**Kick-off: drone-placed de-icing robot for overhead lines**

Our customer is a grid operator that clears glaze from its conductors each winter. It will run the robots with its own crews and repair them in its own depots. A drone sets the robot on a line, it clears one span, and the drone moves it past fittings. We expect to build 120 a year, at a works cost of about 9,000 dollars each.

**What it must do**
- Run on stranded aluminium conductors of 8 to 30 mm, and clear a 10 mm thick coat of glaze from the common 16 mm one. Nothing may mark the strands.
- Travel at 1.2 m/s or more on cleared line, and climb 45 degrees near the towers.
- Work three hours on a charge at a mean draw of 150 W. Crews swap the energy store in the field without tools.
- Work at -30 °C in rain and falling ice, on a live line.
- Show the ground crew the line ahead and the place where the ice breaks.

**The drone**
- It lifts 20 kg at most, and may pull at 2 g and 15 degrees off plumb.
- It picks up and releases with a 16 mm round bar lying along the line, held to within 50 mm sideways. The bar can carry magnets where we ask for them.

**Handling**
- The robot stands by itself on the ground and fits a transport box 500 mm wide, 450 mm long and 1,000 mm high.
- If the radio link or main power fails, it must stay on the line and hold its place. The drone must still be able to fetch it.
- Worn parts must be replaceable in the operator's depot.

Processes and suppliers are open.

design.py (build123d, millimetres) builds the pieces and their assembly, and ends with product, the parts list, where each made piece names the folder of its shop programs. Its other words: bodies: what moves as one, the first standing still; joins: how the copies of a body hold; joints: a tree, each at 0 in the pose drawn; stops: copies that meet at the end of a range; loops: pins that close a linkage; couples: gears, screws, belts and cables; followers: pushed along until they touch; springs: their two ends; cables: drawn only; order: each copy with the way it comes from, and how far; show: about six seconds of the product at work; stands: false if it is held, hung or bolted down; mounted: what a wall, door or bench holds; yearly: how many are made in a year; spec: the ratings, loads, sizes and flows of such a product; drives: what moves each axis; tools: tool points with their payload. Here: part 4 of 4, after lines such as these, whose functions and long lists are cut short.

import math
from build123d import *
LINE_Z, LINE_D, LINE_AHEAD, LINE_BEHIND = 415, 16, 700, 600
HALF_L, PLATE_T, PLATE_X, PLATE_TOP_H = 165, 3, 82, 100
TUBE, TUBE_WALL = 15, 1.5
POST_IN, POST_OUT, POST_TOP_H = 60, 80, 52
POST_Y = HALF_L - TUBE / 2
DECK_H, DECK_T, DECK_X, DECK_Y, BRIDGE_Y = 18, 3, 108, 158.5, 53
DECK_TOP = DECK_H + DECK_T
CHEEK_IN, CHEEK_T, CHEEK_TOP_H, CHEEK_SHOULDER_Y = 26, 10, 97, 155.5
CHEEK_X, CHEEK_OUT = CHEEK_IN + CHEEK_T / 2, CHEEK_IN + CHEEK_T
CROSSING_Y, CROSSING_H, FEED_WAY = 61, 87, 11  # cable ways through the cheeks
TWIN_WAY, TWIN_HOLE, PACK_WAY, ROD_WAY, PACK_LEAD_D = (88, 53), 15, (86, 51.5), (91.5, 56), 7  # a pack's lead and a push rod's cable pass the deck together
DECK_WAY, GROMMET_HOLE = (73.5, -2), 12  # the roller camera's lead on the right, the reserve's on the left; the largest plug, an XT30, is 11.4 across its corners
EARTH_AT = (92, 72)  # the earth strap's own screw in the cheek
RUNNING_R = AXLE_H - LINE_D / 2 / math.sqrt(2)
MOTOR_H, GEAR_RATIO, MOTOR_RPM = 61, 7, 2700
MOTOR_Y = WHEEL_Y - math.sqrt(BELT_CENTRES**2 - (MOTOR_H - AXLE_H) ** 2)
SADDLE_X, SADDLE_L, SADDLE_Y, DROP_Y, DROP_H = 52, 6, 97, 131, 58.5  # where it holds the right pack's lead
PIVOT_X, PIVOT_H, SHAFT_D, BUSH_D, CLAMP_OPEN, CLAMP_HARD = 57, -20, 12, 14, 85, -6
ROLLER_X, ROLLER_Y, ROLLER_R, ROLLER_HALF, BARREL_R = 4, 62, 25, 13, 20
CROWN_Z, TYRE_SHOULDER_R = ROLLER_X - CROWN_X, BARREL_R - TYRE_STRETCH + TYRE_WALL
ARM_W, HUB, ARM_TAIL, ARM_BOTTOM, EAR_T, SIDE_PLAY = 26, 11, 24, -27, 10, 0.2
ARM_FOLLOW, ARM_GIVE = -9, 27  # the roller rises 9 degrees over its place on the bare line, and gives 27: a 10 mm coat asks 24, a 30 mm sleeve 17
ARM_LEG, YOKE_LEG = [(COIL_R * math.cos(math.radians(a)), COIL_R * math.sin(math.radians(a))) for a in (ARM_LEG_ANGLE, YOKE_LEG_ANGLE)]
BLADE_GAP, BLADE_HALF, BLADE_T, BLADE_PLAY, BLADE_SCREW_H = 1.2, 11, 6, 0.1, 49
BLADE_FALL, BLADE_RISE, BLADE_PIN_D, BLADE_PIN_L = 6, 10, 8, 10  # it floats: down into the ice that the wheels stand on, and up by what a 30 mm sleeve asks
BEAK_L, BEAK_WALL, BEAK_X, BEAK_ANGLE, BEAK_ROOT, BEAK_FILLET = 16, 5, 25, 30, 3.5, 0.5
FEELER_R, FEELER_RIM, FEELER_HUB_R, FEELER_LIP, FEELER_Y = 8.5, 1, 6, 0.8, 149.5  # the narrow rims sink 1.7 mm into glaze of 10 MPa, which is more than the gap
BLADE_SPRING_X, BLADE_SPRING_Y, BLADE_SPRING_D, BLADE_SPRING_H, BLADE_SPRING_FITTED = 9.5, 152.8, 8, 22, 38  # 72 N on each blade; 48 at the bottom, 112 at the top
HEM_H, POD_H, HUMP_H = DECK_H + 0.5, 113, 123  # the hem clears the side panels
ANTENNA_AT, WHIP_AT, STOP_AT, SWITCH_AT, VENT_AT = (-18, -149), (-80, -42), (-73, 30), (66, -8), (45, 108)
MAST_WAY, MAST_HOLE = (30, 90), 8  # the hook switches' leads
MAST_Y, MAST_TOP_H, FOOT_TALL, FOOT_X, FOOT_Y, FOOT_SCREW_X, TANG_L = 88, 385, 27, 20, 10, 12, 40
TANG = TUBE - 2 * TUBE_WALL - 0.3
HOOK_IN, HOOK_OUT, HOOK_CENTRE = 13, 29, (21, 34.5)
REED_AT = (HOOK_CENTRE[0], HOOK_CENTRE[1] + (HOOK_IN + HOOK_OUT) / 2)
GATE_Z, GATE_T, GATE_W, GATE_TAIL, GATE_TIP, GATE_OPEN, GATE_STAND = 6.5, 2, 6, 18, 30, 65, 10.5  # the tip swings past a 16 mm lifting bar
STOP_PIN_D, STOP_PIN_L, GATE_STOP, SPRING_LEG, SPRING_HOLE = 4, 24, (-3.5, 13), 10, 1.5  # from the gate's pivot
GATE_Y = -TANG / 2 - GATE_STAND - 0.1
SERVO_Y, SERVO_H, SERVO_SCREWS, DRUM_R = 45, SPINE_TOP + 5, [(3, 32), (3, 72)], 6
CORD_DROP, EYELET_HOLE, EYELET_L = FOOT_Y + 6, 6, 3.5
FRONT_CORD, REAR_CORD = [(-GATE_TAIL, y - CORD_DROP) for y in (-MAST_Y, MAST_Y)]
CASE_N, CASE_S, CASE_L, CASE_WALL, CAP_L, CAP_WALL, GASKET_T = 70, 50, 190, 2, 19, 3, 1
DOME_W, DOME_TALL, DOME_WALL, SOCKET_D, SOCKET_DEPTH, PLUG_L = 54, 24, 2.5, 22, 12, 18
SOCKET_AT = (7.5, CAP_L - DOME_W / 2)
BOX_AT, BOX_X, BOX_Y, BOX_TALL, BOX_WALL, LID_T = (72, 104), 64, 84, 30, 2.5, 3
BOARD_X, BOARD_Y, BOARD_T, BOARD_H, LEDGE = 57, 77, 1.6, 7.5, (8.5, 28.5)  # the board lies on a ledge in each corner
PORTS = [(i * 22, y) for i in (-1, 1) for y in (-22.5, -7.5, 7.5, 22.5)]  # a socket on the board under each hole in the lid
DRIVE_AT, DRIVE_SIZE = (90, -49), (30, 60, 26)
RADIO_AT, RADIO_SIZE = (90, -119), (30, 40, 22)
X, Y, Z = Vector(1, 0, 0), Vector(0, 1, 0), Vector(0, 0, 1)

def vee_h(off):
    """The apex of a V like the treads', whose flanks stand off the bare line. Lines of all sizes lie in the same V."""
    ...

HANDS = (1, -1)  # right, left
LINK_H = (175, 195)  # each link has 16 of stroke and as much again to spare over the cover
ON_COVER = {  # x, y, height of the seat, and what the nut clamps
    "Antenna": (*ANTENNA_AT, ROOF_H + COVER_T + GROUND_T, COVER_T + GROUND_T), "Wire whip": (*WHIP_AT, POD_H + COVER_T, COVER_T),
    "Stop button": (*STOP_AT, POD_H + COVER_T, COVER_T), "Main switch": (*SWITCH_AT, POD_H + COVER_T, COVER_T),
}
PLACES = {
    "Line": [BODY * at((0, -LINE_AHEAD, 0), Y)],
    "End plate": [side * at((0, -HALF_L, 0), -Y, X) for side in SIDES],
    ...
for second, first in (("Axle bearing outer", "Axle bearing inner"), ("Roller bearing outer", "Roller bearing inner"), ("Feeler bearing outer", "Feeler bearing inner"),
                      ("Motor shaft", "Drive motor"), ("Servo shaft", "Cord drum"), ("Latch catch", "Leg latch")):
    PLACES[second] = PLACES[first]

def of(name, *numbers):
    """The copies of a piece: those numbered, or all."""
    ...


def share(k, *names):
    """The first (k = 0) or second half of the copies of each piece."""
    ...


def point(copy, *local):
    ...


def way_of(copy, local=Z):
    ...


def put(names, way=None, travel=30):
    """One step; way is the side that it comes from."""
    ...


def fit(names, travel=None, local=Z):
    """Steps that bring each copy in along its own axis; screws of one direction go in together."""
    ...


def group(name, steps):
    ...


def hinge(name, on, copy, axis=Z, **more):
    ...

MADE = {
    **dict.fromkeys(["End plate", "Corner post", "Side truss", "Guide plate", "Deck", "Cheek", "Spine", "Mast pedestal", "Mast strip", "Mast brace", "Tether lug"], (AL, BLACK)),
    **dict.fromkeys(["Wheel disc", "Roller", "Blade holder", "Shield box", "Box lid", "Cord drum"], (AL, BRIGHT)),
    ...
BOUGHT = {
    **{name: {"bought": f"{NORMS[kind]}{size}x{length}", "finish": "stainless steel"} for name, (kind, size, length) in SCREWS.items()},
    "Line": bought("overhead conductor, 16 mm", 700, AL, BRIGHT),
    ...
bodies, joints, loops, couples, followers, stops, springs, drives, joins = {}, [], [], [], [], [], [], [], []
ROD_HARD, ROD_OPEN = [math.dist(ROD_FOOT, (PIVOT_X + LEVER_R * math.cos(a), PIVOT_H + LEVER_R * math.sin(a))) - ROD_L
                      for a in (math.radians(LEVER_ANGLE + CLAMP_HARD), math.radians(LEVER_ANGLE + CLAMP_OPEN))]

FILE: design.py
DRUM_TURN = math.degrees(GATE_TAIL * math.sin(math.radians(GATE_OPEN)) / DRUM_R)
WHEEL_TORQUE = 0.64 * GEAR_RATIO * 0.92
for k, end in enumerate(("front", "rear")):
    n, wheel_end, motor_end = k + 1, 2 * k + 1, 2 * k + 2
    shaft = f"{end.title()} clamp shaft-1"
    feelers = {f"{end} feeler {j}": 2 * k + j for j in (1, 2)}
    on_shaft = ("Pulley key", "Pulley washer", "Pulley screw")
    bodies |= {
        f"{end} wheel": share(k, "Axle", "Wheel key", "Wheel disc", "Tread", "Axle bearing inner", "Pulley") + [f"{name}-{wheel_end}" for name in on_shaft],
        f"{end} motor": share(k, "Motor shaft", "Motor pulley") + [f"{name}-{motor_end}" for name in on_shaft],
        f"{end} idler": share(k, "Idler"),
        f"{end} clamp": [shaft, *share(k, "Clamp lever", "Spring yoke", "Arm stop", "Cross pin", "Clamp spring", "Spring sleeve")],
        f"{end} arm": share(k, "Clamp arm", "Arm bush", "Arm pin", "Roller axle", "Roller shim", "Roller spacer", "Roller bearing inner"),
        f"{end} roller": share(k, "Roller", "Roller tyre", "Spike ring", "Ring screw", "Roller bearing outer"),
        f"{end} rod case": share(k, "Push rod case"),
        f"{end} rod": share(k, "Push rod", "Rod head pin", "Head clip"),
        f"{end} gate": share(k, "Gate"),
        f"{end} blade": share(k, "Blade", "Feeler screw", "Heel spacer", "Feeler spacer", "Feeler bearing inner"),
        **{name: [f"Feeler wheel-{g}", f"Feeler bearing outer-{g}"] for name, g in feelers.items()},
    }
    joints += [
        {**hinge(f"{end} wheel", "frame", f"Axle-{n}"), "axis": [1, 0, 0]},
        {**hinge(f"{end} motor", "frame", f"Motor shaft-{n}"), "axis": [1, 0, 0]},
        {**hinge(f"{end} idler", "frame", f"Idler-{n}"), "axis": [1, 0, 0]},
        hinge(f"{end} clamp", "frame", f"Clamp arm-{n}", -Y, range=[CLAMP_HARD, CLAMP_OPEN]),
        hinge(f"{end} arm", f"{end} clamp", f"Clamp arm-{n}", -Y, range=[ARM_FOLLOW, ARM_GIVE]),
        {**hinge(f"{end} roller", f"{end} arm", f"Roller-{n}"), "axis": [1, 0, 0]},
        hinge(f"{end} rod case", "frame", f"Push rod case-{n}", Y, range=[-4, 4]),
        {"name": f"{end} rod", "type": "slide", "on": f"{end} rod case", "moves": f"{end} rod", "at": point(f"Push rod-{n}"), "axis": way_of(f"Push rod-{n}"), "range": [ROD_HARD, ROD_OPEN]},
        hinge(f"{end} gate", "frame", f"Gate-{n}", range=[0, GATE_OPEN]),
        {"name": f"{end} blade", "type": "slide", "on": "frame", "moves": f"{end} blade", "at": point(f"Blade screw-{n}"), "axis": [0, 0, 1], "range": [-BLADE_FALL, BLADE_RISE]},
        *[hinge(name, f"{end} blade", f"Feeler wheel-{g}", Z * math.copysign(1, way_of(f"Feeler wheel-{g}")[0])) for name, g in feelers.items()],
    ]
    loops.append({"between": [f"{end} rod", f"{end} clamp"], "at": point(f"Push rod-{n}"), "axis": [0, 1, 0]})
    couples.append({"follows": f"{end} gate", "drive": "gate drum", "ratio": GATE_OPEN / DRUM_TURN, "cable": True})  # the mean: the gate's tail swings on an arc
    followers += [{"joint": f"{end} {name}", "between": [rider, "Line-1"], "toward": -1} for name, rider in (("arm", f"Roller tyre-{n}"), ("blade", f"Feeler wheel-{2 * n}"))]
    stops += [
        *[{"joint": f"{end} arm", "at": limit, "between": [f"Arm pin-{n}", f"Arm stop-{n}"]} for limit in (ARM_FOLLOW, ARM_GIVE)],
        {"joint": f"{end} gate", "at": 0, "between": [f"Gate-{n}", f"Gate stop-{n}"]},
        *[{"joint": f"{end} blade", "at": limit, "between": [f"Blade-{n}", f"Blade screw-{n}"]} for limit in (-BLADE_FALL, BLADE_RISE)],
    ]
    springs += [
        {"copy": f"Clamp spring-{n}", "from": [f"{end} clamp", point(f"Spring yoke-{n}", YOKE_LEG[0], 0, YOKE_LEG[1])], "to": [f"{end} arm", point(f"Clamp arm-{n}", ARM_LEG[0], -ARM_W / 4, ARM_LEG[1])]},
        {"copy": f"Gate spring-{n}", "from": ["frame", point(f"Gate spring-{n}", 0, SPRING_LEG, -1)], "to": [f"{end} gate", point(f"Gate spring-{n}", SPRING_LEG, 0, GATE_STAND + 1)]},
        *[{"copy": spring, "from": [f"{end} blade", point(spring)], "to": ["frame", point(spring, 0, 0, BLADE_SPRING_FITTED)]} for spring in share(k, "Blade spring")],
    ]
    drives += [
        {"joint": f"{end} motor", "by": [f"Drive motor-{n}", f"Motor shaft-{n}"], "rated": round(WHEEL_TORQUE, 1), "peak": 10, "speed": round(MOTOR_RPM / GEAR_RATIO * 6), "brake": True},
        {"joint": f"{end} rod", "by": [f"Push rod case-{n}", f"Push rod-{n}"], "rated": 1200, "peak": 1500, "speed": 5, "brake": True},  # its screw locks itself
    ]
    pins, frames = share(k, "Cross pin"), share(k, "Leg strut")
    joins += [[a, b, "press"] for a, b in [
        *[(f"Tread-{n}", disc) for disc in share(k, "Wheel disc")], (f"Roller tyre-{n}", f"Roller-{n}"),
        *[(ring, f"Roller-{n}") for ring in share(k, "Roller bearing outer")], *zip(share(k, "Feeler bearing outer"), share(k, "Feeler wheel")),
        *[(dowel, f"Cheek-{n}") for dowel in share(k, "Deck dowel")], *[(dowel, f"Guide plate-{n}") for dowel in share(k, "Guide dowel")],
        *[(dowel, f"Cheek-{cheek}") for dowel, cheek in zip(share(k, "Cheek dowel"), (n, 3 - n))],
        *zip(pins, [f"Clamp lever-{n}", f"Spring yoke-{n}", f"Arm stop-{n}"]), *[(pin, shaft) for pin in pins], (f"Arm pin-{n}", f"Clamp arm-{n}"),
        (f"Arm bush-{n}", f"Clamp arm-{n}"), (f"Guide bush-{n}", f"Guide plate-{n}"), (f"Rod foot pin-{n}", f"Corner post-{n}"), (f"Gate stop-{n}", f"Hook-{n}")]]
    joins += [[strut, f"{bar}-{n}", "weld"] for strut in frames for bar in ("Foot bar", "Battery bar")]  # TIG
    joins += [[f"{name}-{n}", f"Gauge cap-{n}", "glue"] for name in ("Charge gauge", "Battery plug")] + [[f"Hook switch-{n}", f"Hook-{n}", "glue"]]  # potted
joins += [[f"Post bush-{k}", f"Corner post-{k}", "press"] for k in range(1, 5)]
joins += [[dowel, f"Corner post-{post}", "press"] for dowel, post in zip(of("Post dowel"), (1, 1, 2, 2, 4, 4, 3, 3))]
joins += [["Cord eyelet-1", "Spine-1", "glue"], ["Cord eyelet-2", "Cover-1", "glue"], ["Vent plug-1", "Cover-1", "press"], ["Mast grommet-1", "Cover-1", "press"],
          *[[grommet, "Deck-1", "press"] for grommet in of("Twin grommet")]]

bodies |= {"gate drum": ["Servo shaft-1", "Cord drum-1", "Drum screw-1"]}
moving = {copy for names in bodies.values() for copy in names} | {"Line-1"}
bodies = {"line": ["Line-1"], "frame": [copy for name in PLACES for copy in of(name) if copy not in moving], **bodies}
joints = [
    {"name": "travel", "type": "slide", "on": "line", "moves": "frame", "at": [0, 0, LINE_Z], "axis": [0, -1, 0], "range": [HALF_L + 35 - LINE_BEHIND, LINE_AHEAD - HALF_L - 35], "comes_out": True},
    *joints,
    hinge("gate drum", "frame", "Cord drum-1", -Z, range=[0, DRUM_TURN]),
]
ENDS = ((1, "front"), (2, "rear"))
ROLLING = {"friction": True, "planet": True}
couples += [
    {"follows": "front wheel", "drive": "front motor", "between": ["Pulley-1", "Motor pulley-1"], "belt": "Belt-1"},
    {"follows": "travel", "drive": "front wheel", "ratio": math.radians(RUNNING_R), "between": ["Line-1", "Tread-1"], **ROLLING},
    *[{"follows": f"{end} roller", "drive": "travel", "ratio": -math.degrees(1 / ROLLER_R), "between": [f"Roller tyre-{n}", "Line-1"], **ROLLING} for n, end in ENDS],
    *[{"follows": f"{end} feeler {j}", "drive": "travel", "ratio": math.degrees(1 / FEELER_R), "between": [f"Feeler wheel-{2 * n - 2 + j}", "Line-1"], **ROLLING} for n, end in ENDS for j in (1, 2)],
    *[{"follows": f"{end} idler", "drive": f"{end} motor", "between": [f"Idler-{n}", f"Motor pulley-{n}"], "belt": f"Belt-{n}"} for n, end in ENDS],
    {"follows": "rear wheel", "drive": "rear motor", "between": ["Pulley-2", "Motor pulley-2"], "belt": "Belt-2"},  # it drives on the line as the front wheel does
]
drives.append({"joint": "gate drum", "by": ["Gate servo-1", "Servo shaft-1"], "rated": 0.4, "peak": 0.8, "speed": 300})


def wheel_steps(k):
    n, (far, near), out = k + 1, share(k, "Wheel disc"), Vector(way_of(f"Axle-{k + 1}"))
    rings, feelers = list(zip(share(k, "Axle bearing inner"), share(k, "Axle bearing outer"))), (2 * n - 1, 2 * n)
    return [
        group(f"cheek {n}", [put(f"Cheek-{n}"), put(list(rings[1]), -out, 12)]),
        group(f"wheel {n}", [put(far), put(f"Tread-{n}", out, 30), put(near, out, 30)]),
        group(f"axle {n}", [put(f"Axle-{n}"), put(list(rings[0]), out, 100), put(f"Wheel key-{n}", Z, 10)]),
        *[group(f"feeler {g}", [put(f"Feeler wheel-{g}"), *fit([f"Feeler bearing inner-{g}", f"Feeler bearing outer-{g}"], 6)]) for g in feelers],
        group(f"blade {n}", [put(f"Blade-{n}"), *[put(part, way_of(f"Feeler wheel-{g}"), 20) for g in feelers
                                                  for part in (f"Heel spacer-{g}", f"@feeler {g}", f"Feeler spacer-{g}", f"Feeler screw-{g}")], put(share(k, "Blade spring"), Z, 5)]),
        group(f"belt {n}", [put(f"Motor pulley-{n}"), {"put": [f"Belt-{n}"], "in_place": "wound"}]),  # the loose loop is hung between the flanges on the bench
    ]


def clamp_steps(k):
    n, out, up = k + 1, Vector(way_of(f"Roller-{k + 1}")), Vector(way_of(f"Push rod-{k + 1}"))
    rings, (inner, outer) = list(zip(share(k, "Roller bearing inner"), share(k, "Roller bearing outer"))), share(k, "Roller spacer")
    return [
        group(f"roller {n}", [put(f"Roller-{n}"), put(list(rings[0]), out, 12), put(inner, -out, 20), put(list(rings[1]), -out, 12), put(f"Roller tyre-{n}", out, 30),
                              *fit(share(k, "Spike ring"), 5), *fit(share(k, "Ring screw"))]),
        group(f"arm {n}", [put(f"Clamp arm-{n}"), put(f"Arm bush-{n}", way_of(f"Clamp arm-{n}", -Y), 30), put(outer, out, 10), put(f"@roller {n}", out, 20),
                           put(f"Roller shim-{n}", out, 5), put(f"Roller axle-{n}", out, 55), *fit([f"Arm pin-{n}"], 15)]),
        group(f"guide {n}", [put(f"Guide plate-{n}"), *fit([f"Guide bush-{n}"], 10), *fit([f"Slot liner-{n}"], 5), *fit(share(k, "Liner screw"))]),
        group(f"push rod {n}", [put(share(k, "Push rod case", "Push rod"))]),
        # The yoke is wound against the spring with a spanner until its hole meets the shaft's, and is then pinned
        group(f"clamp {n}", [put(("Front clamp shaft-1", "Rear clamp shaft-1")[k]), put(f"@guide {n}", -Y, 160),
                             *[put(part, (-Y, Y)[k], 140) for part in (f"Arm stop-{n}", f"@arm {n}", *share(k, "Spring sleeve", "Clamp spring", "Spring yoke"))], put(f"Clamp lever-{n}", -Y, 45),
                             *fit(share(k, "Cross pin")[:1], 32, -Z), put(share(k, "Cross pin")[1:], Z, 32),
                             put(f"@push rod {n}", -up, 30), put(f"Rod head pin-{n}", -Y, 26), put(f"Head clip-{n}", up, 14)]),
    ]


def end_frame_steps(k):
    posts, inward = share(k, "Corner post"), (Y, -Y)[k]
    return [put(f"End plate-{k + 1}"), put(posts, inward, 10), *fit(share(k, "Post dowel"), 10, -Z), *fit(share(k, "Post screw")), *fit(share(k, "Post bush"), 16),
            *(fit("Rod foot pin", 16) if k == 0 else []), put(share(k, "End liner"), -inward, 5), *fit(share(k, "End liner screw"))]


def leg_steps(k):
    n, struts = k + 1, share(k, "Leg strut")
    along = Vector(way_of(f"Battery bar-{n}"))
    return [put(struts[0]), put([f"Foot bar-{n}", f"Battery bar-{n}"], along, 10), put(struts[1], along, 10), *fit(share(k, "Foot plug"), 20, -Z), *fit(share(k, "Plug screw")),
            *fit([f"Battery rail-{n}"], 10, X), *fit(share(k, "Rail screw"), 24), *fit([f"Pack stop-{n}"])]


def battery_steps(k):
    n = k + 1
    return [put(f"Battery case-{n}"), *fit([f"Cell pack-{n}"], 215), *fit(share(k, "Battery gasket"), 22), *fit(share(k, "Gauge cap", "Battery cap"), 40), *fit(share(k, "Cap screw")),
            *fit([f"Charge gauge-{n}"], 5), *fit([f"Battery plug-{n}"], 15)]


def hook_steps(k):
    return [put(f"Hook-{k + 1}"), *fit(share(k, "Hook switch"), 12), *[put(copy, -Y, 25) for copy in share(k, "Gate stop", "Gate bush", "Gate spring", "Gate", "Gate washer", "Gate screw")]]


order = [
    *[step for k in (0, 1) for step in wheel_steps(k) + clamp_steps(k)],
    *[group(f"end frame {k + 1}", end_frame_steps(k)) for k in (0, 1)],
    *[group(f"leg {k + 1}", leg_steps(k)) for k in (0, 1)],
    *[group(f"battery {k + 1}", battery_steps(k)) for k in (0, 1)],
    *[group(f"hook {k + 1}", hook_steps(k)) for k in (0, 1)],
    group("servo", [put(["Gate servo-1", "Servo shaft-1"]), *fit("Cord drum", 6), *fit("Drum screw")]),
    group("spine", [put("Spine-1"), put("Cord eyelet-1", -Z, 5), put(["Mast foot-1", "Mast pedestal-1"], Z, 10), put("Mast foot-2", Z, 10), *fit("Foot washer", 5), *fit("Front foot screw"),
                    *fit("Rear foot screw"), put("@servo", Z, 15), *fit("Servo screw")]),
    group("cover", [put("Cover-1"), put("Cord eyelet-2", -Z, 5), put(["Antenna plate-1", "Vent plug-1"], Z, 6),
                    *fit([f"{name}-1" for name in ON_COVER], 25), *fit([f"{name} nut-1" for name in ON_COVER], 25)]),
    put("@cheek 1"), put(of("Blade holder"), -X, 10), put("@cheek 2", -X, 10), *fit("Holder screw"), put("@spine", Z, 10), *fit("Spine screw"), put("Deck-1", -Z, 10),
    *fit("Deck dowel", 10, -Z), *fit("Deck screw"), *fit("Earth washer", 5), *fit("Earth screw"),
    *[step for n in (1, 2) for step in (put(f"@wheel {n}", -Z, 80), put(f"@axle {n}", way_of(f"Axle-{n}", -Z), 105))], *fit("Bearing washer", 5), *fit("Bearing screw"),
    put(of("Ice deflector"), -Z, 20), *fit("Deflector screw"), put(of("Shield box"), Z, 10), *fit("Box screw"), put(["Control board-1", "Power board-1"], Z, 25), *fit("Board screw"),
    put("Roller camera-1", -Z, 10), *fit("Camera screw"), put("Reserve battery-1", -Z, 10), *fit("Reserve screw"), put("Bonding brush-1", -Z, 25), *fit("Brush screw"),
    put("@clamp 1", -Z, 60), put("@clamp 2", -Z, 60), *fit("Guide dowel", 10, -Z), *fit("Guide screw"),
    put("@end frame 1", -Y, 45), put("@end frame 2", Y, 20), *fit("Cheek dowel", 10, -Z), *fit("Cheek screw"), put(of("Foot clip"), -Z, 14),
    put("@blade 1", -Z, 50), put("@blade 2", -Z, 50), *fit("Blade screw", 25),
    put("Side truss-1", X, 10), put("Side truss-2", -X, 10), *fit("Truss screw"),
    *[step for k in (0, 1) for step in (put(share(k, "Drive motor", "Motor shaft"), way_of(f"Drive motor-{k + 1}", -Z), 105), *fit(share(k, "Motor screw")))],
    # The belt goes on from the side with the motor's pulley, slack, over the plain one on the axle. The idler follows; a spanner on its eccentric tensions the belt, and the screw locks it
    *fit("Pulley key", 6, X), *fit("Pulley", 30), *[put(f"@belt {n}", way_of(f"Belt-{n}", X), 30) for n, _ in ENDS], *fit("Pulley washer", 5), *fit("Pulley screw"),
    *fit("Idler spacer", 30), *fit([*of("Idler"), *of("Idler race")], 20), *fit("Eccentric", 30), *fit("Idler screw"), *fit("Belt guard", 40, X), *fit("Belt guard screw", 45),
    put([*of("Servo drive"), "Video radio-1", "Contactor-1"], Z, 10), *fit("Unit screw"),
    # Each finished lead goes through its hole in the raised lid and on to its socket; the lid slides down the leads, and the split grommets close round them
    put(of("Box gasket"), Z, 5), put(of("Box lid"), Z, 5), *fit("Lid screw"), put([copy for size in ("Twin", "Small", "Medium", "Large") for copy in of(f"{size} grommet")], Z, 6),
    put("Front camera-1", X, 10), put("Lamp-1", -X, 10), *fit("Ear screw"),
    put("Lever guard-1", X, 10), put("Lever guard-2", -X, 10), *fit("Guard screw"), *fit("Panel spacer", 10), put("Right panel-1", X, 20), put("Left panel-1", -X, 20), *fit("Panel screw"),
    # For service the mast comes off whole, by its two lower bolts, the snap links and the hook switches' plug, and the cover lifts on the loops of its leads
    put("Nose spacer-1", Z, 5), put("@cover", Z, 180), *fit("Cover washer", 5), *fit("Cover screw"), *fit("Nose screw"), *fit("Mast grommet", 5), *fit("Tether lug", 5), *fit("Wing screw", 12),
    put(["Front mast post-1", "Rear mast post-1"], Z, 45), put("@hook 1", Z, 35), put("@hook 2", Z, 35), *fit("Mast strip", 10), put("Mast brace-1", -X, 10),
    *fit("Mast bolt"), *fit("Mast nut", 8), put("Guide horn-1", X, 20), *fit("Horn screw"), {"put": of("Snap link"), "in_place": "tied"},
    *[put(f"@leg {k + 1}", way_of(f"Leg strut-{2 * k + 1}", -Z), 30) for k in (0, 1)],
    *[step for k in range(1, 5) for step in fit([f"{name}-{k}" for name in ("Leg latch", "Latch catch", "Latch keeper")], 25)], *fit("Latch nut", 8), *fit("Keeper screw"),
    *[put(f"@battery {k + 1}", way_of(f"Battery case-{k + 1}"), 215) for k in (0, 1)], *fit("Lock plunger", 18),
    put("Line-1", -Y, LINE_BEHIND + HALF_L + 30),  # nothing is threaded: the drone lowers the robot on to the line, clamps open
]


def cable(d, *corners, finish="black rubber", ends=("frame", "frame")):
    """A cable along straight runs between corners (x, y, height over the line), bent at a little over three diameters."""
    corners, through = [Vector(c) + Z * LINE_Z for c in corners], []
    runs = [(b - a).normalized() for a, b in zip(corners, corners[1:])]
    for corner, before, after in zip(corners[1:], runs, runs[1:]):
        setback = 3.15 * d * math.tan(math.radians(before.get_angle(after)) / 2)
        through += [("frame", corner - before * setback, before), ("frame", corner + after * setback, after)] if setback > 1 else [("frame", corner, after)]
    through = [(ends[0], corners[0], runs[0]), *through, (ends[1], corners[-1], runs[-1])]
    return {"d": d, "finish": finish, "through": [[body, list(p), list(way)] for body, p, way in through]}


def port(hand, k, h):
    """Corners from socket k of the right (control) or left (power) board up to the height h."""
    x, y = hand * (BOX_AT[0] + PORTS[k][0]), hand * (BOX_AT[1] + PORTS[k][1])
    return [(x, y, DECK_TOP + BOARD_H + BOARD_T + 1), (x, y, h)]


def upright(hand, way, *heights):
    """Corners of an upright run, as through a grommet."""
    return [(hand * way[0], hand * way[1], h) for h in heights]


def over_line(copy, *local):
    return Vector(point(copy, *local)) - Z * LINE_Z


def down_to(x, y, h, size):
    """Corners from the height h down to the top of a boxed unit."""
    return [(x, y, h), (x, y, DECK_TOP + size[2])]


def pack_lead(plug, *corners):
    return cable(PACK_LEAD_D, over_line(plug, 0, 0, PLUG_L), over_line(plug, 0, 0, PLUG_L + 14), *corners)


def hook_lead(y):
    """Corners from a hook's switch down the back of the hook."""
    (x, z), face = REED_AT, y + TANG / 2
    return [(x, face, MAST_TOP_H + z), (x, face + 7, MAST_TOP_H + z), (7, face + 2, MAST_TOP_H + z - 5), (1.3, face + 2, MAST_TOP_H + HOOK_CENTRE[1])]


def in_dome(n, side):
    """Corners of a lead from the socket to the cells."""
    x, (z, cap) = SOCKET_AT[0] + side * 2.5, (SOCKET_AT[1] + SOCKET_D / 2 - 0.3, f"Gauge cap-{n}")
    return [over_line(cap, x, y, z + run) for y, run in ((-39, 0), (-39, 10.5), (-22.8, 10.5))]


# Supply rails:
#   21.6 V, 15 A   twice: each 6S3P pack, through its own 20 A fuse, 30 A plug and pole of the contactor, feeds the drive on its side alone, so that
#                  packs of unlike charge are never joined. A drive takes 10 A at its rating and 24 A at its peak. The coil runs from the stop rail
#                  through a transistor that drops out when the link falls silent. Without it the drives are dead and the spring brakes set
#   21.6 V, 3 A    tapped from both packs ahead of the contactor, each through a fuse and a diode on the power board, which reads both voltages;
#                  through the main switch and back to the power board. Either pack alone carries it. The control board has it twice, with the stop
#                  rail, 12 V and the hook line: by the link cable, and by a feed cable that takes another way, so either cable may fail
#   reserve        21.6 V, 0.85 Ah, 5 A. The packs keep it charged through a diode and a resistor, and the power board reads it. A transistor joins it to
#                  the 3 A rail only while both packs are dead and the hook line is closed. A rescue then takes 2 A for 20 s
#   hook line      the two reed switches in series, read by both processors; it is closed when the drone's bar lies in both crowns. Without it no clamp
#                  opens, but by a service command on the ground. When radio or link is lost the brakes set and the clamps stay shut; once the bar has
#                  lain in the hooks for 10 s the power board opens its clamp, and after 20 s the control board
#   stop rail      the 3 A rail through the stop button: contactor coil, both push rod bridges and the gate servo's converter, so the button cuts
#                  all five drives; both processors read it. The clamps shut one after the other, each to its place on the bare line,
#                  which the potentiometer gives; the ice winds the spring further, and the roller follows by itself as the ice goes
#   12 V, 1 A      converter on the power board: lamp, and by the link and radio cables the radio, which feeds both cameras
#   5 V, 1 A       converter on the control board: gate servo. A second one makes 3.3 V for processor, CAN, tilt sensor and the right rod's potentiometer
# Each motor has three phase leads of 1.5 mm2 and a screened cable for Hall sensors, encoder and brake to the drive on its side; the drives listen on CAN.
# The right push rod hangs on the control board's bridge, the left one on the power board's.
# A splice is not driven over, since the leading edge would cut it: the operator stops short of it by the video, and the drone lifts the robot across.
# The leads to the cover have a plug at their upper end, and a loop that lets the cover rise 175 mm, off the mast's tangs.
GATE_CORD_Y, CONTACTOR_H, LANES = GATE_Y - GATE_T - 0.55, DECK_TOP + RADIO_SIZE[2], (CROSSING_Y - 6, CROSSING_Y + 6)
LEAD_H, POST_BACK = MAST_TOP_H, MAST_Y + TUBE / 2 + 1.6
THROUGH_LINKS = [(h + 15, h - 13, h - 32.5) for h in LINK_H]
cables = [
    pack_lead("Battery plug-2", (-89, -138, -128), (-89, -138, -65), *upright(-1, PACK_WAY, -65, 92), (-88, 104, 90), (-88, 104, CONTACTOR_H)),  # left pack
    pack_lead("Battery plug-1", (89, 138, -128), (89, 138, -8), *upright(1, PACK_WAY, -8, 87), (45, LANES[1], CROSSING_H), (-SADDLE_X, LANES[1], CROSSING_H),
              *upright(1, (-SADDLE_X, DROP_Y), CROSSING_H, 33), (-75, DROP_Y, 33)),  # right pack, in the belt guard's two saddles
    *[cable(3.2, *in_dome(n, side), finish=colour) for n in (1, 2) for side, colour in ((-1, "red rubber"), (1, "black rubber"))],
    *[cable(1.5, over_line(gauge), over_line(gauge, 0, 0, -5.7)) for gauge in of("Charge gauge")],
    cable(PACK_LEAD_D, (-90, RADIO_SIZE[1] / -2 - RADIO_AT[1], 36), (-90, DRIVE_SIZE[1] / 2 - DRIVE_AT[1], 36)),  # contactor to the left drive
    cable(PACK_LEAD_D, (-79, 116, CONTACTOR_H), (-79, 116, CROSSING_H), (-76, LANES[0], CROSSING_H), (58, LANES[0], CROSSING_H), (57, 24, 103), (56, -14, 100), *down_to(82, -64, 90, DRIVE_SIZE)),  # and to the right one
    *[cable(d, (hand * x, hand * (MOTOR_Y - 18), 67), *down_to(hand * x, hand * -34, 67, DRIVE_SIZE), finish="orange rubber")
      for hand in HANDS for x, d in ((77, 3), (80.5, 3), (84, 3), (90, 5))],  # motors
    cable(5, *port(-1, 5, 78), (-99, -66, 67), (-101, -46, 61), *down_to(-101, 108, 61, RADIO_SIZE)),  # the left pack's tap
    cable(5, *port(-1, 6, 80), (-95, -80, 78), (-101, -50, 68), *down_to(-101, 122, 68, RADIO_SIZE)),  # the right pack's tap
    cable(4, *port(-1, 2, 72), (-60, -88, 97), (-50, -40, 99), (-56, 70, 100), *down_to(-84, 134, 80, RADIO_SIZE)),  # coil and reserve, to the contactor's terminals
    *[cable(1.4, *upright(1, (x, -DECK_WAY[1]), DECK_H - 2, 32), (x, 86, 32), (x - 6.5, -RADIO_AT[1] - RADIO_SIZE[1] / 2, 32), finish=colour)
      for x, colour in ((-DECK_WAY[0] - 0.75, "red rubber"), (0.75 - DECK_WAY[0], "black rubber"))],  # and on to the reserve battery
    cable(4, *port(-1, 3, 69), (-78, -110, 70), (-78, -66, 85), (-78, 0, CROSSING_H), (88, 0, CROSSING_H), (88, 28, 85), (95, 55, 77), *port(1, 6, 77)[::-1], finish="grey rubber"),  # feed between the boards
    cable(5, *port(-1, 1, 88), (-50, -64, 88), (50, -64, 88), (44, -25, 99), (44, 60, 99), *port(1, 1, 99)[::-1], finish="grey rubber"),  # link between the boards
    cable(3, *port(1, 0, 70), (52, CROSSING_Y, 76), (38, CROSSING_Y, 84), (-38, CROSSING_Y, 84), (-52, CROSSING_Y, 80.5), *down_to(-82, CROSSING_Y, 80.5, DRIVE_SIZE), finish="blue rubber"),  # CAN, left
    cable(3, *port(1, 5, 67), (102, 80, 67), *down_to(101, -30, 67, DRIVE_SIZE), finish="blue rubber"),  # CAN, right
    cable(3, *port(1, 4, 66), *upright(1, ROD_WAY, 66, -14), (91, -14, -14), (90, -36, -52), (91, -105, -52), over_line("Push rod case-1", 0, 27, 99), over_line("Push rod case-1", 0, 27, 81),
          ends=("frame", "front rod case")),
    cable(3, *port(-1, 4, 66), *upright(-1, ROD_WAY, 66, -48), (-90, -105, -48), over_line("Push rod case-2", 0, 27, 101), over_line("Push rod case-2", 0, 27, 81), ends=("frame", "rear rod case")),
    cable(3, *port(-1, 0, 68), (-68, -66, 76), (-62, -46, 107), (-52, 92, 107), (STOP_AT[0], 92, 105), (STOP_AT[0], STOP_AT[1] + 8, 105), finish="red rubber"),  # stop button and main switch
    cable(3, *port(-1, 7, 71), (-74, -138, 71)),  # lamp
    cable(3, *port(1, 2, SERVO_H), (50, SERVO_Y + 10, SERVO_H), (18, SERVO_Y + 10, SERVO_H)),  # gate servo, with a JST EH plug, which fits neither CAN socket
    cable(3, (STOP_AT[0] + 8, STOP_AT[1], 110.8), (-40, 24, 110.8), (SWITCH_AT[0], 24, 110), (SWITCH_AT[0], SWITCH_AT[1] + 3, 108), finish="red rubber"),  # and on from the button to the switch
    cable(1.5, *hook_lead(-MAST_Y), (3, 9 - MAST_Y, LEAD_H), (9, 20 - MAST_Y, LEAD_H), (9, POST_BACK, LEAD_H), (3, POST_BACK, LEAD_H - 12), (2.7, POST_BACK, LEAD_H - 20)),  # hook switches
    cable(1.5, *hook_lead(MAST_Y), (1.3, POST_BACK, LEAD_H), (1.3, POST_BACK, LEAD_H - 20)),
    cable(3, *upright(1, (2, POST_BACK), LEAD_H - 20, 172), (24, POST_BACK, 150), *upright(1, MAST_WAY, 138, 109), (42, 100, 108), (42, 118, 84), *port(1, 3, 68)[::-1]),  # both in one sleeve, down the rear post
    cable(2.5, (-FOOT_SCREW_X, 4.3 - MAST_Y, 94.5), (-14, -69.5, 88), (-45, -69.5, 87), (-43, -82, 78), (-CHEEK_OUT - 1.5, 3 - EARTH_AT[0], EARTH_AT[1] + 2.5), finish="yellow rubber"),  # earth strap, from the mast's foot to the cheek
    cable(3, *port(1, 7, 69), (106, 110, 64), (106, -90, 64), *down_to(99, -112, 64, RADIO_SIZE)),  # radio
    cable(3, (72, -140, 72), *down_to(86, -132, 72, RADIO_SIZE)),  # front camera
    cable(3, (60, ROLLER_Y - 17, 6), *upright(1, DECK_WAY, 6, 32), (DECK_WAY[0], -86, 32), (80, RADIO_AT[1] + RADIO_SIZE[1] / 2, 32)),  # roller camera
    cable(2.5, (ANTENNA_AT[0] + 3, ANTENNA_AT[1], 93.5), (4, -140, 94), (20, -135.5, 99), (60, -134, 99), (60, -50, 103), (77, -50, 102), (77, -116, 90), *down_to(82, -122, 60, RADIO_SIZE)),  # whip antenna
    cable(2.5, (WHIP_AT[0], WHIP_AT[1] + 3, 108), (-82, 12, 108), (-65, 12, 108), (-73, -57, 84), (70, -57, 84), *down_to(84, -106, 74, RADIO_SIZE)),  # wire whip
    cable(1.2, (105, -112, 32), (109.5, -112, 32), (109.5, -112, 14), (102, -112, -8), (141, -126, -34), (146, -100, -44)),  # control antenna, a bare wire

    cable(2, (-POST_OUT - 1, POST_Y, -40), (-87, POST_Y + 2, -44), (-104, HALF_L + 4, -120), (-POST_OUT - PLATE_T - 1, HALF_L + 8, -112)),  # bonding loop
    # Limp cords of braided UHMWPE with spliced eyes, from the gates' tails through the snap links and eyelets to the two sides of the drum
    cable(1, (-GATE_TAIL, GATE_CORD_Y - MAST_Y, MAST_TOP_H + GATE_Z), *upright(1, FRONT_CORD, LINK_H[0] + 52, *THROUGH_LINKS[0], CHEEK_TOP_H - EYELET_L - 1), (-GATE_TAIL, SERVO_Y, SERVO_H - DRUM_R),
          finish="grey plastic", ends=("front gate", "gate drum")),
    cable(1, (-GATE_TAIL, GATE_CORD_Y + MAST_Y, MAST_TOP_H + GATE_Z), *upright(1, REAR_CORD, LINK_H[1] + 52, *THROUGH_LINKS[1], HUMP_H - EYELET_L - 1), (-GATE_TAIL, SERVO_Y, SERVO_H + DRUM_R),
          finish="grey plastic", ends=("rear gate", "gate drum")),
    *[cable(3, *upright(1, cord, h + 52, h + 15)) for cord, h in zip((FRONT_CORD, REAR_CORD), LINK_H)],  # the sleeves over their splices
    *[cable(d, over_line(cap, 3, CASE_S / 2, 5) - Z * start, over_line(cap, 3, CASE_S / 2, 5) - Z * end) for cap in of("Gauge cap") for d, start, end in ((1.2, 0, 42), (4, 42, 64))],
]

product = {
    "name": "Drone-placed de-icing robot for overhead lines",
    "yearly": 120,
    "pieces": {**{name: {"folder": name.lower().replace(" ", "_"), "material": material, "finish": finish} for name, (material, finish) in MADE.items()}, **BOUGHT},
    "bodies": bodies, "joins": joins, "joints": joints, "stops": stops, "loops": loops, "couples": couples, "followers": followers,
    "springs": springs, "drives": drives, "cables": cables, "order": order,
    "tools": [{"on": "Blade-1", "at": point("Blade-1", 0, -BEAK_L, vee_h(BLADE_GAP)), "payload_kg": 0}],
    "show": [
        {"move": {"front rod": ROD_OPEN, "rear rod": ROD_OPEN}, "seconds": 0.8},
        {"move": {"front rod": 0, "rear rod": 0}, "seconds": 1},
        {"move": {"gate drum": DRUM_TURN}, "seconds": 0.6},
        {"move": {"gate drum": 0}, "seconds": 0.5},
        {"move": {"front motor": 720, "rear motor": 720}, "seconds": 2.5},
        {"move": {"front motor": 0, "rear motor": 0}, "seconds": 1.5},
    ],
    "stands": False, "mounted": ["Line-1"],
    "spec": {
        "grams": 18000, "volts": 21.6, "watts": 150, "run_hours": 3, "hot": dict.fromkeys(of("Cell pack"), 15),
        "loads": [{"on": hook, "newtons": 180, "way": [0, 0, 1], "at": point(hook, HOOK_CENTRE[0], 0, HOOK_CENTRE[1] + HOOK_IN)} for hook in of("Hook")]  # the drone lifts at 2 g
        + [{"on": "Blade-1", "newtons": 2000, "way": [0, 1, 0], "at": point("Blade-1", 0, -BEAK_L / 2, vee_h(BLADE_GAP))}]  # the blow that stops the robot from full speed within 10 mm
        + [{"on": "Roller tyre-1", "newtons": 600, "way": [0, 1, 0], "at": point("Roller tyre-1", 0, ROLLER_R, CROWN_Z)}],  # both motors at their peak
    },
}
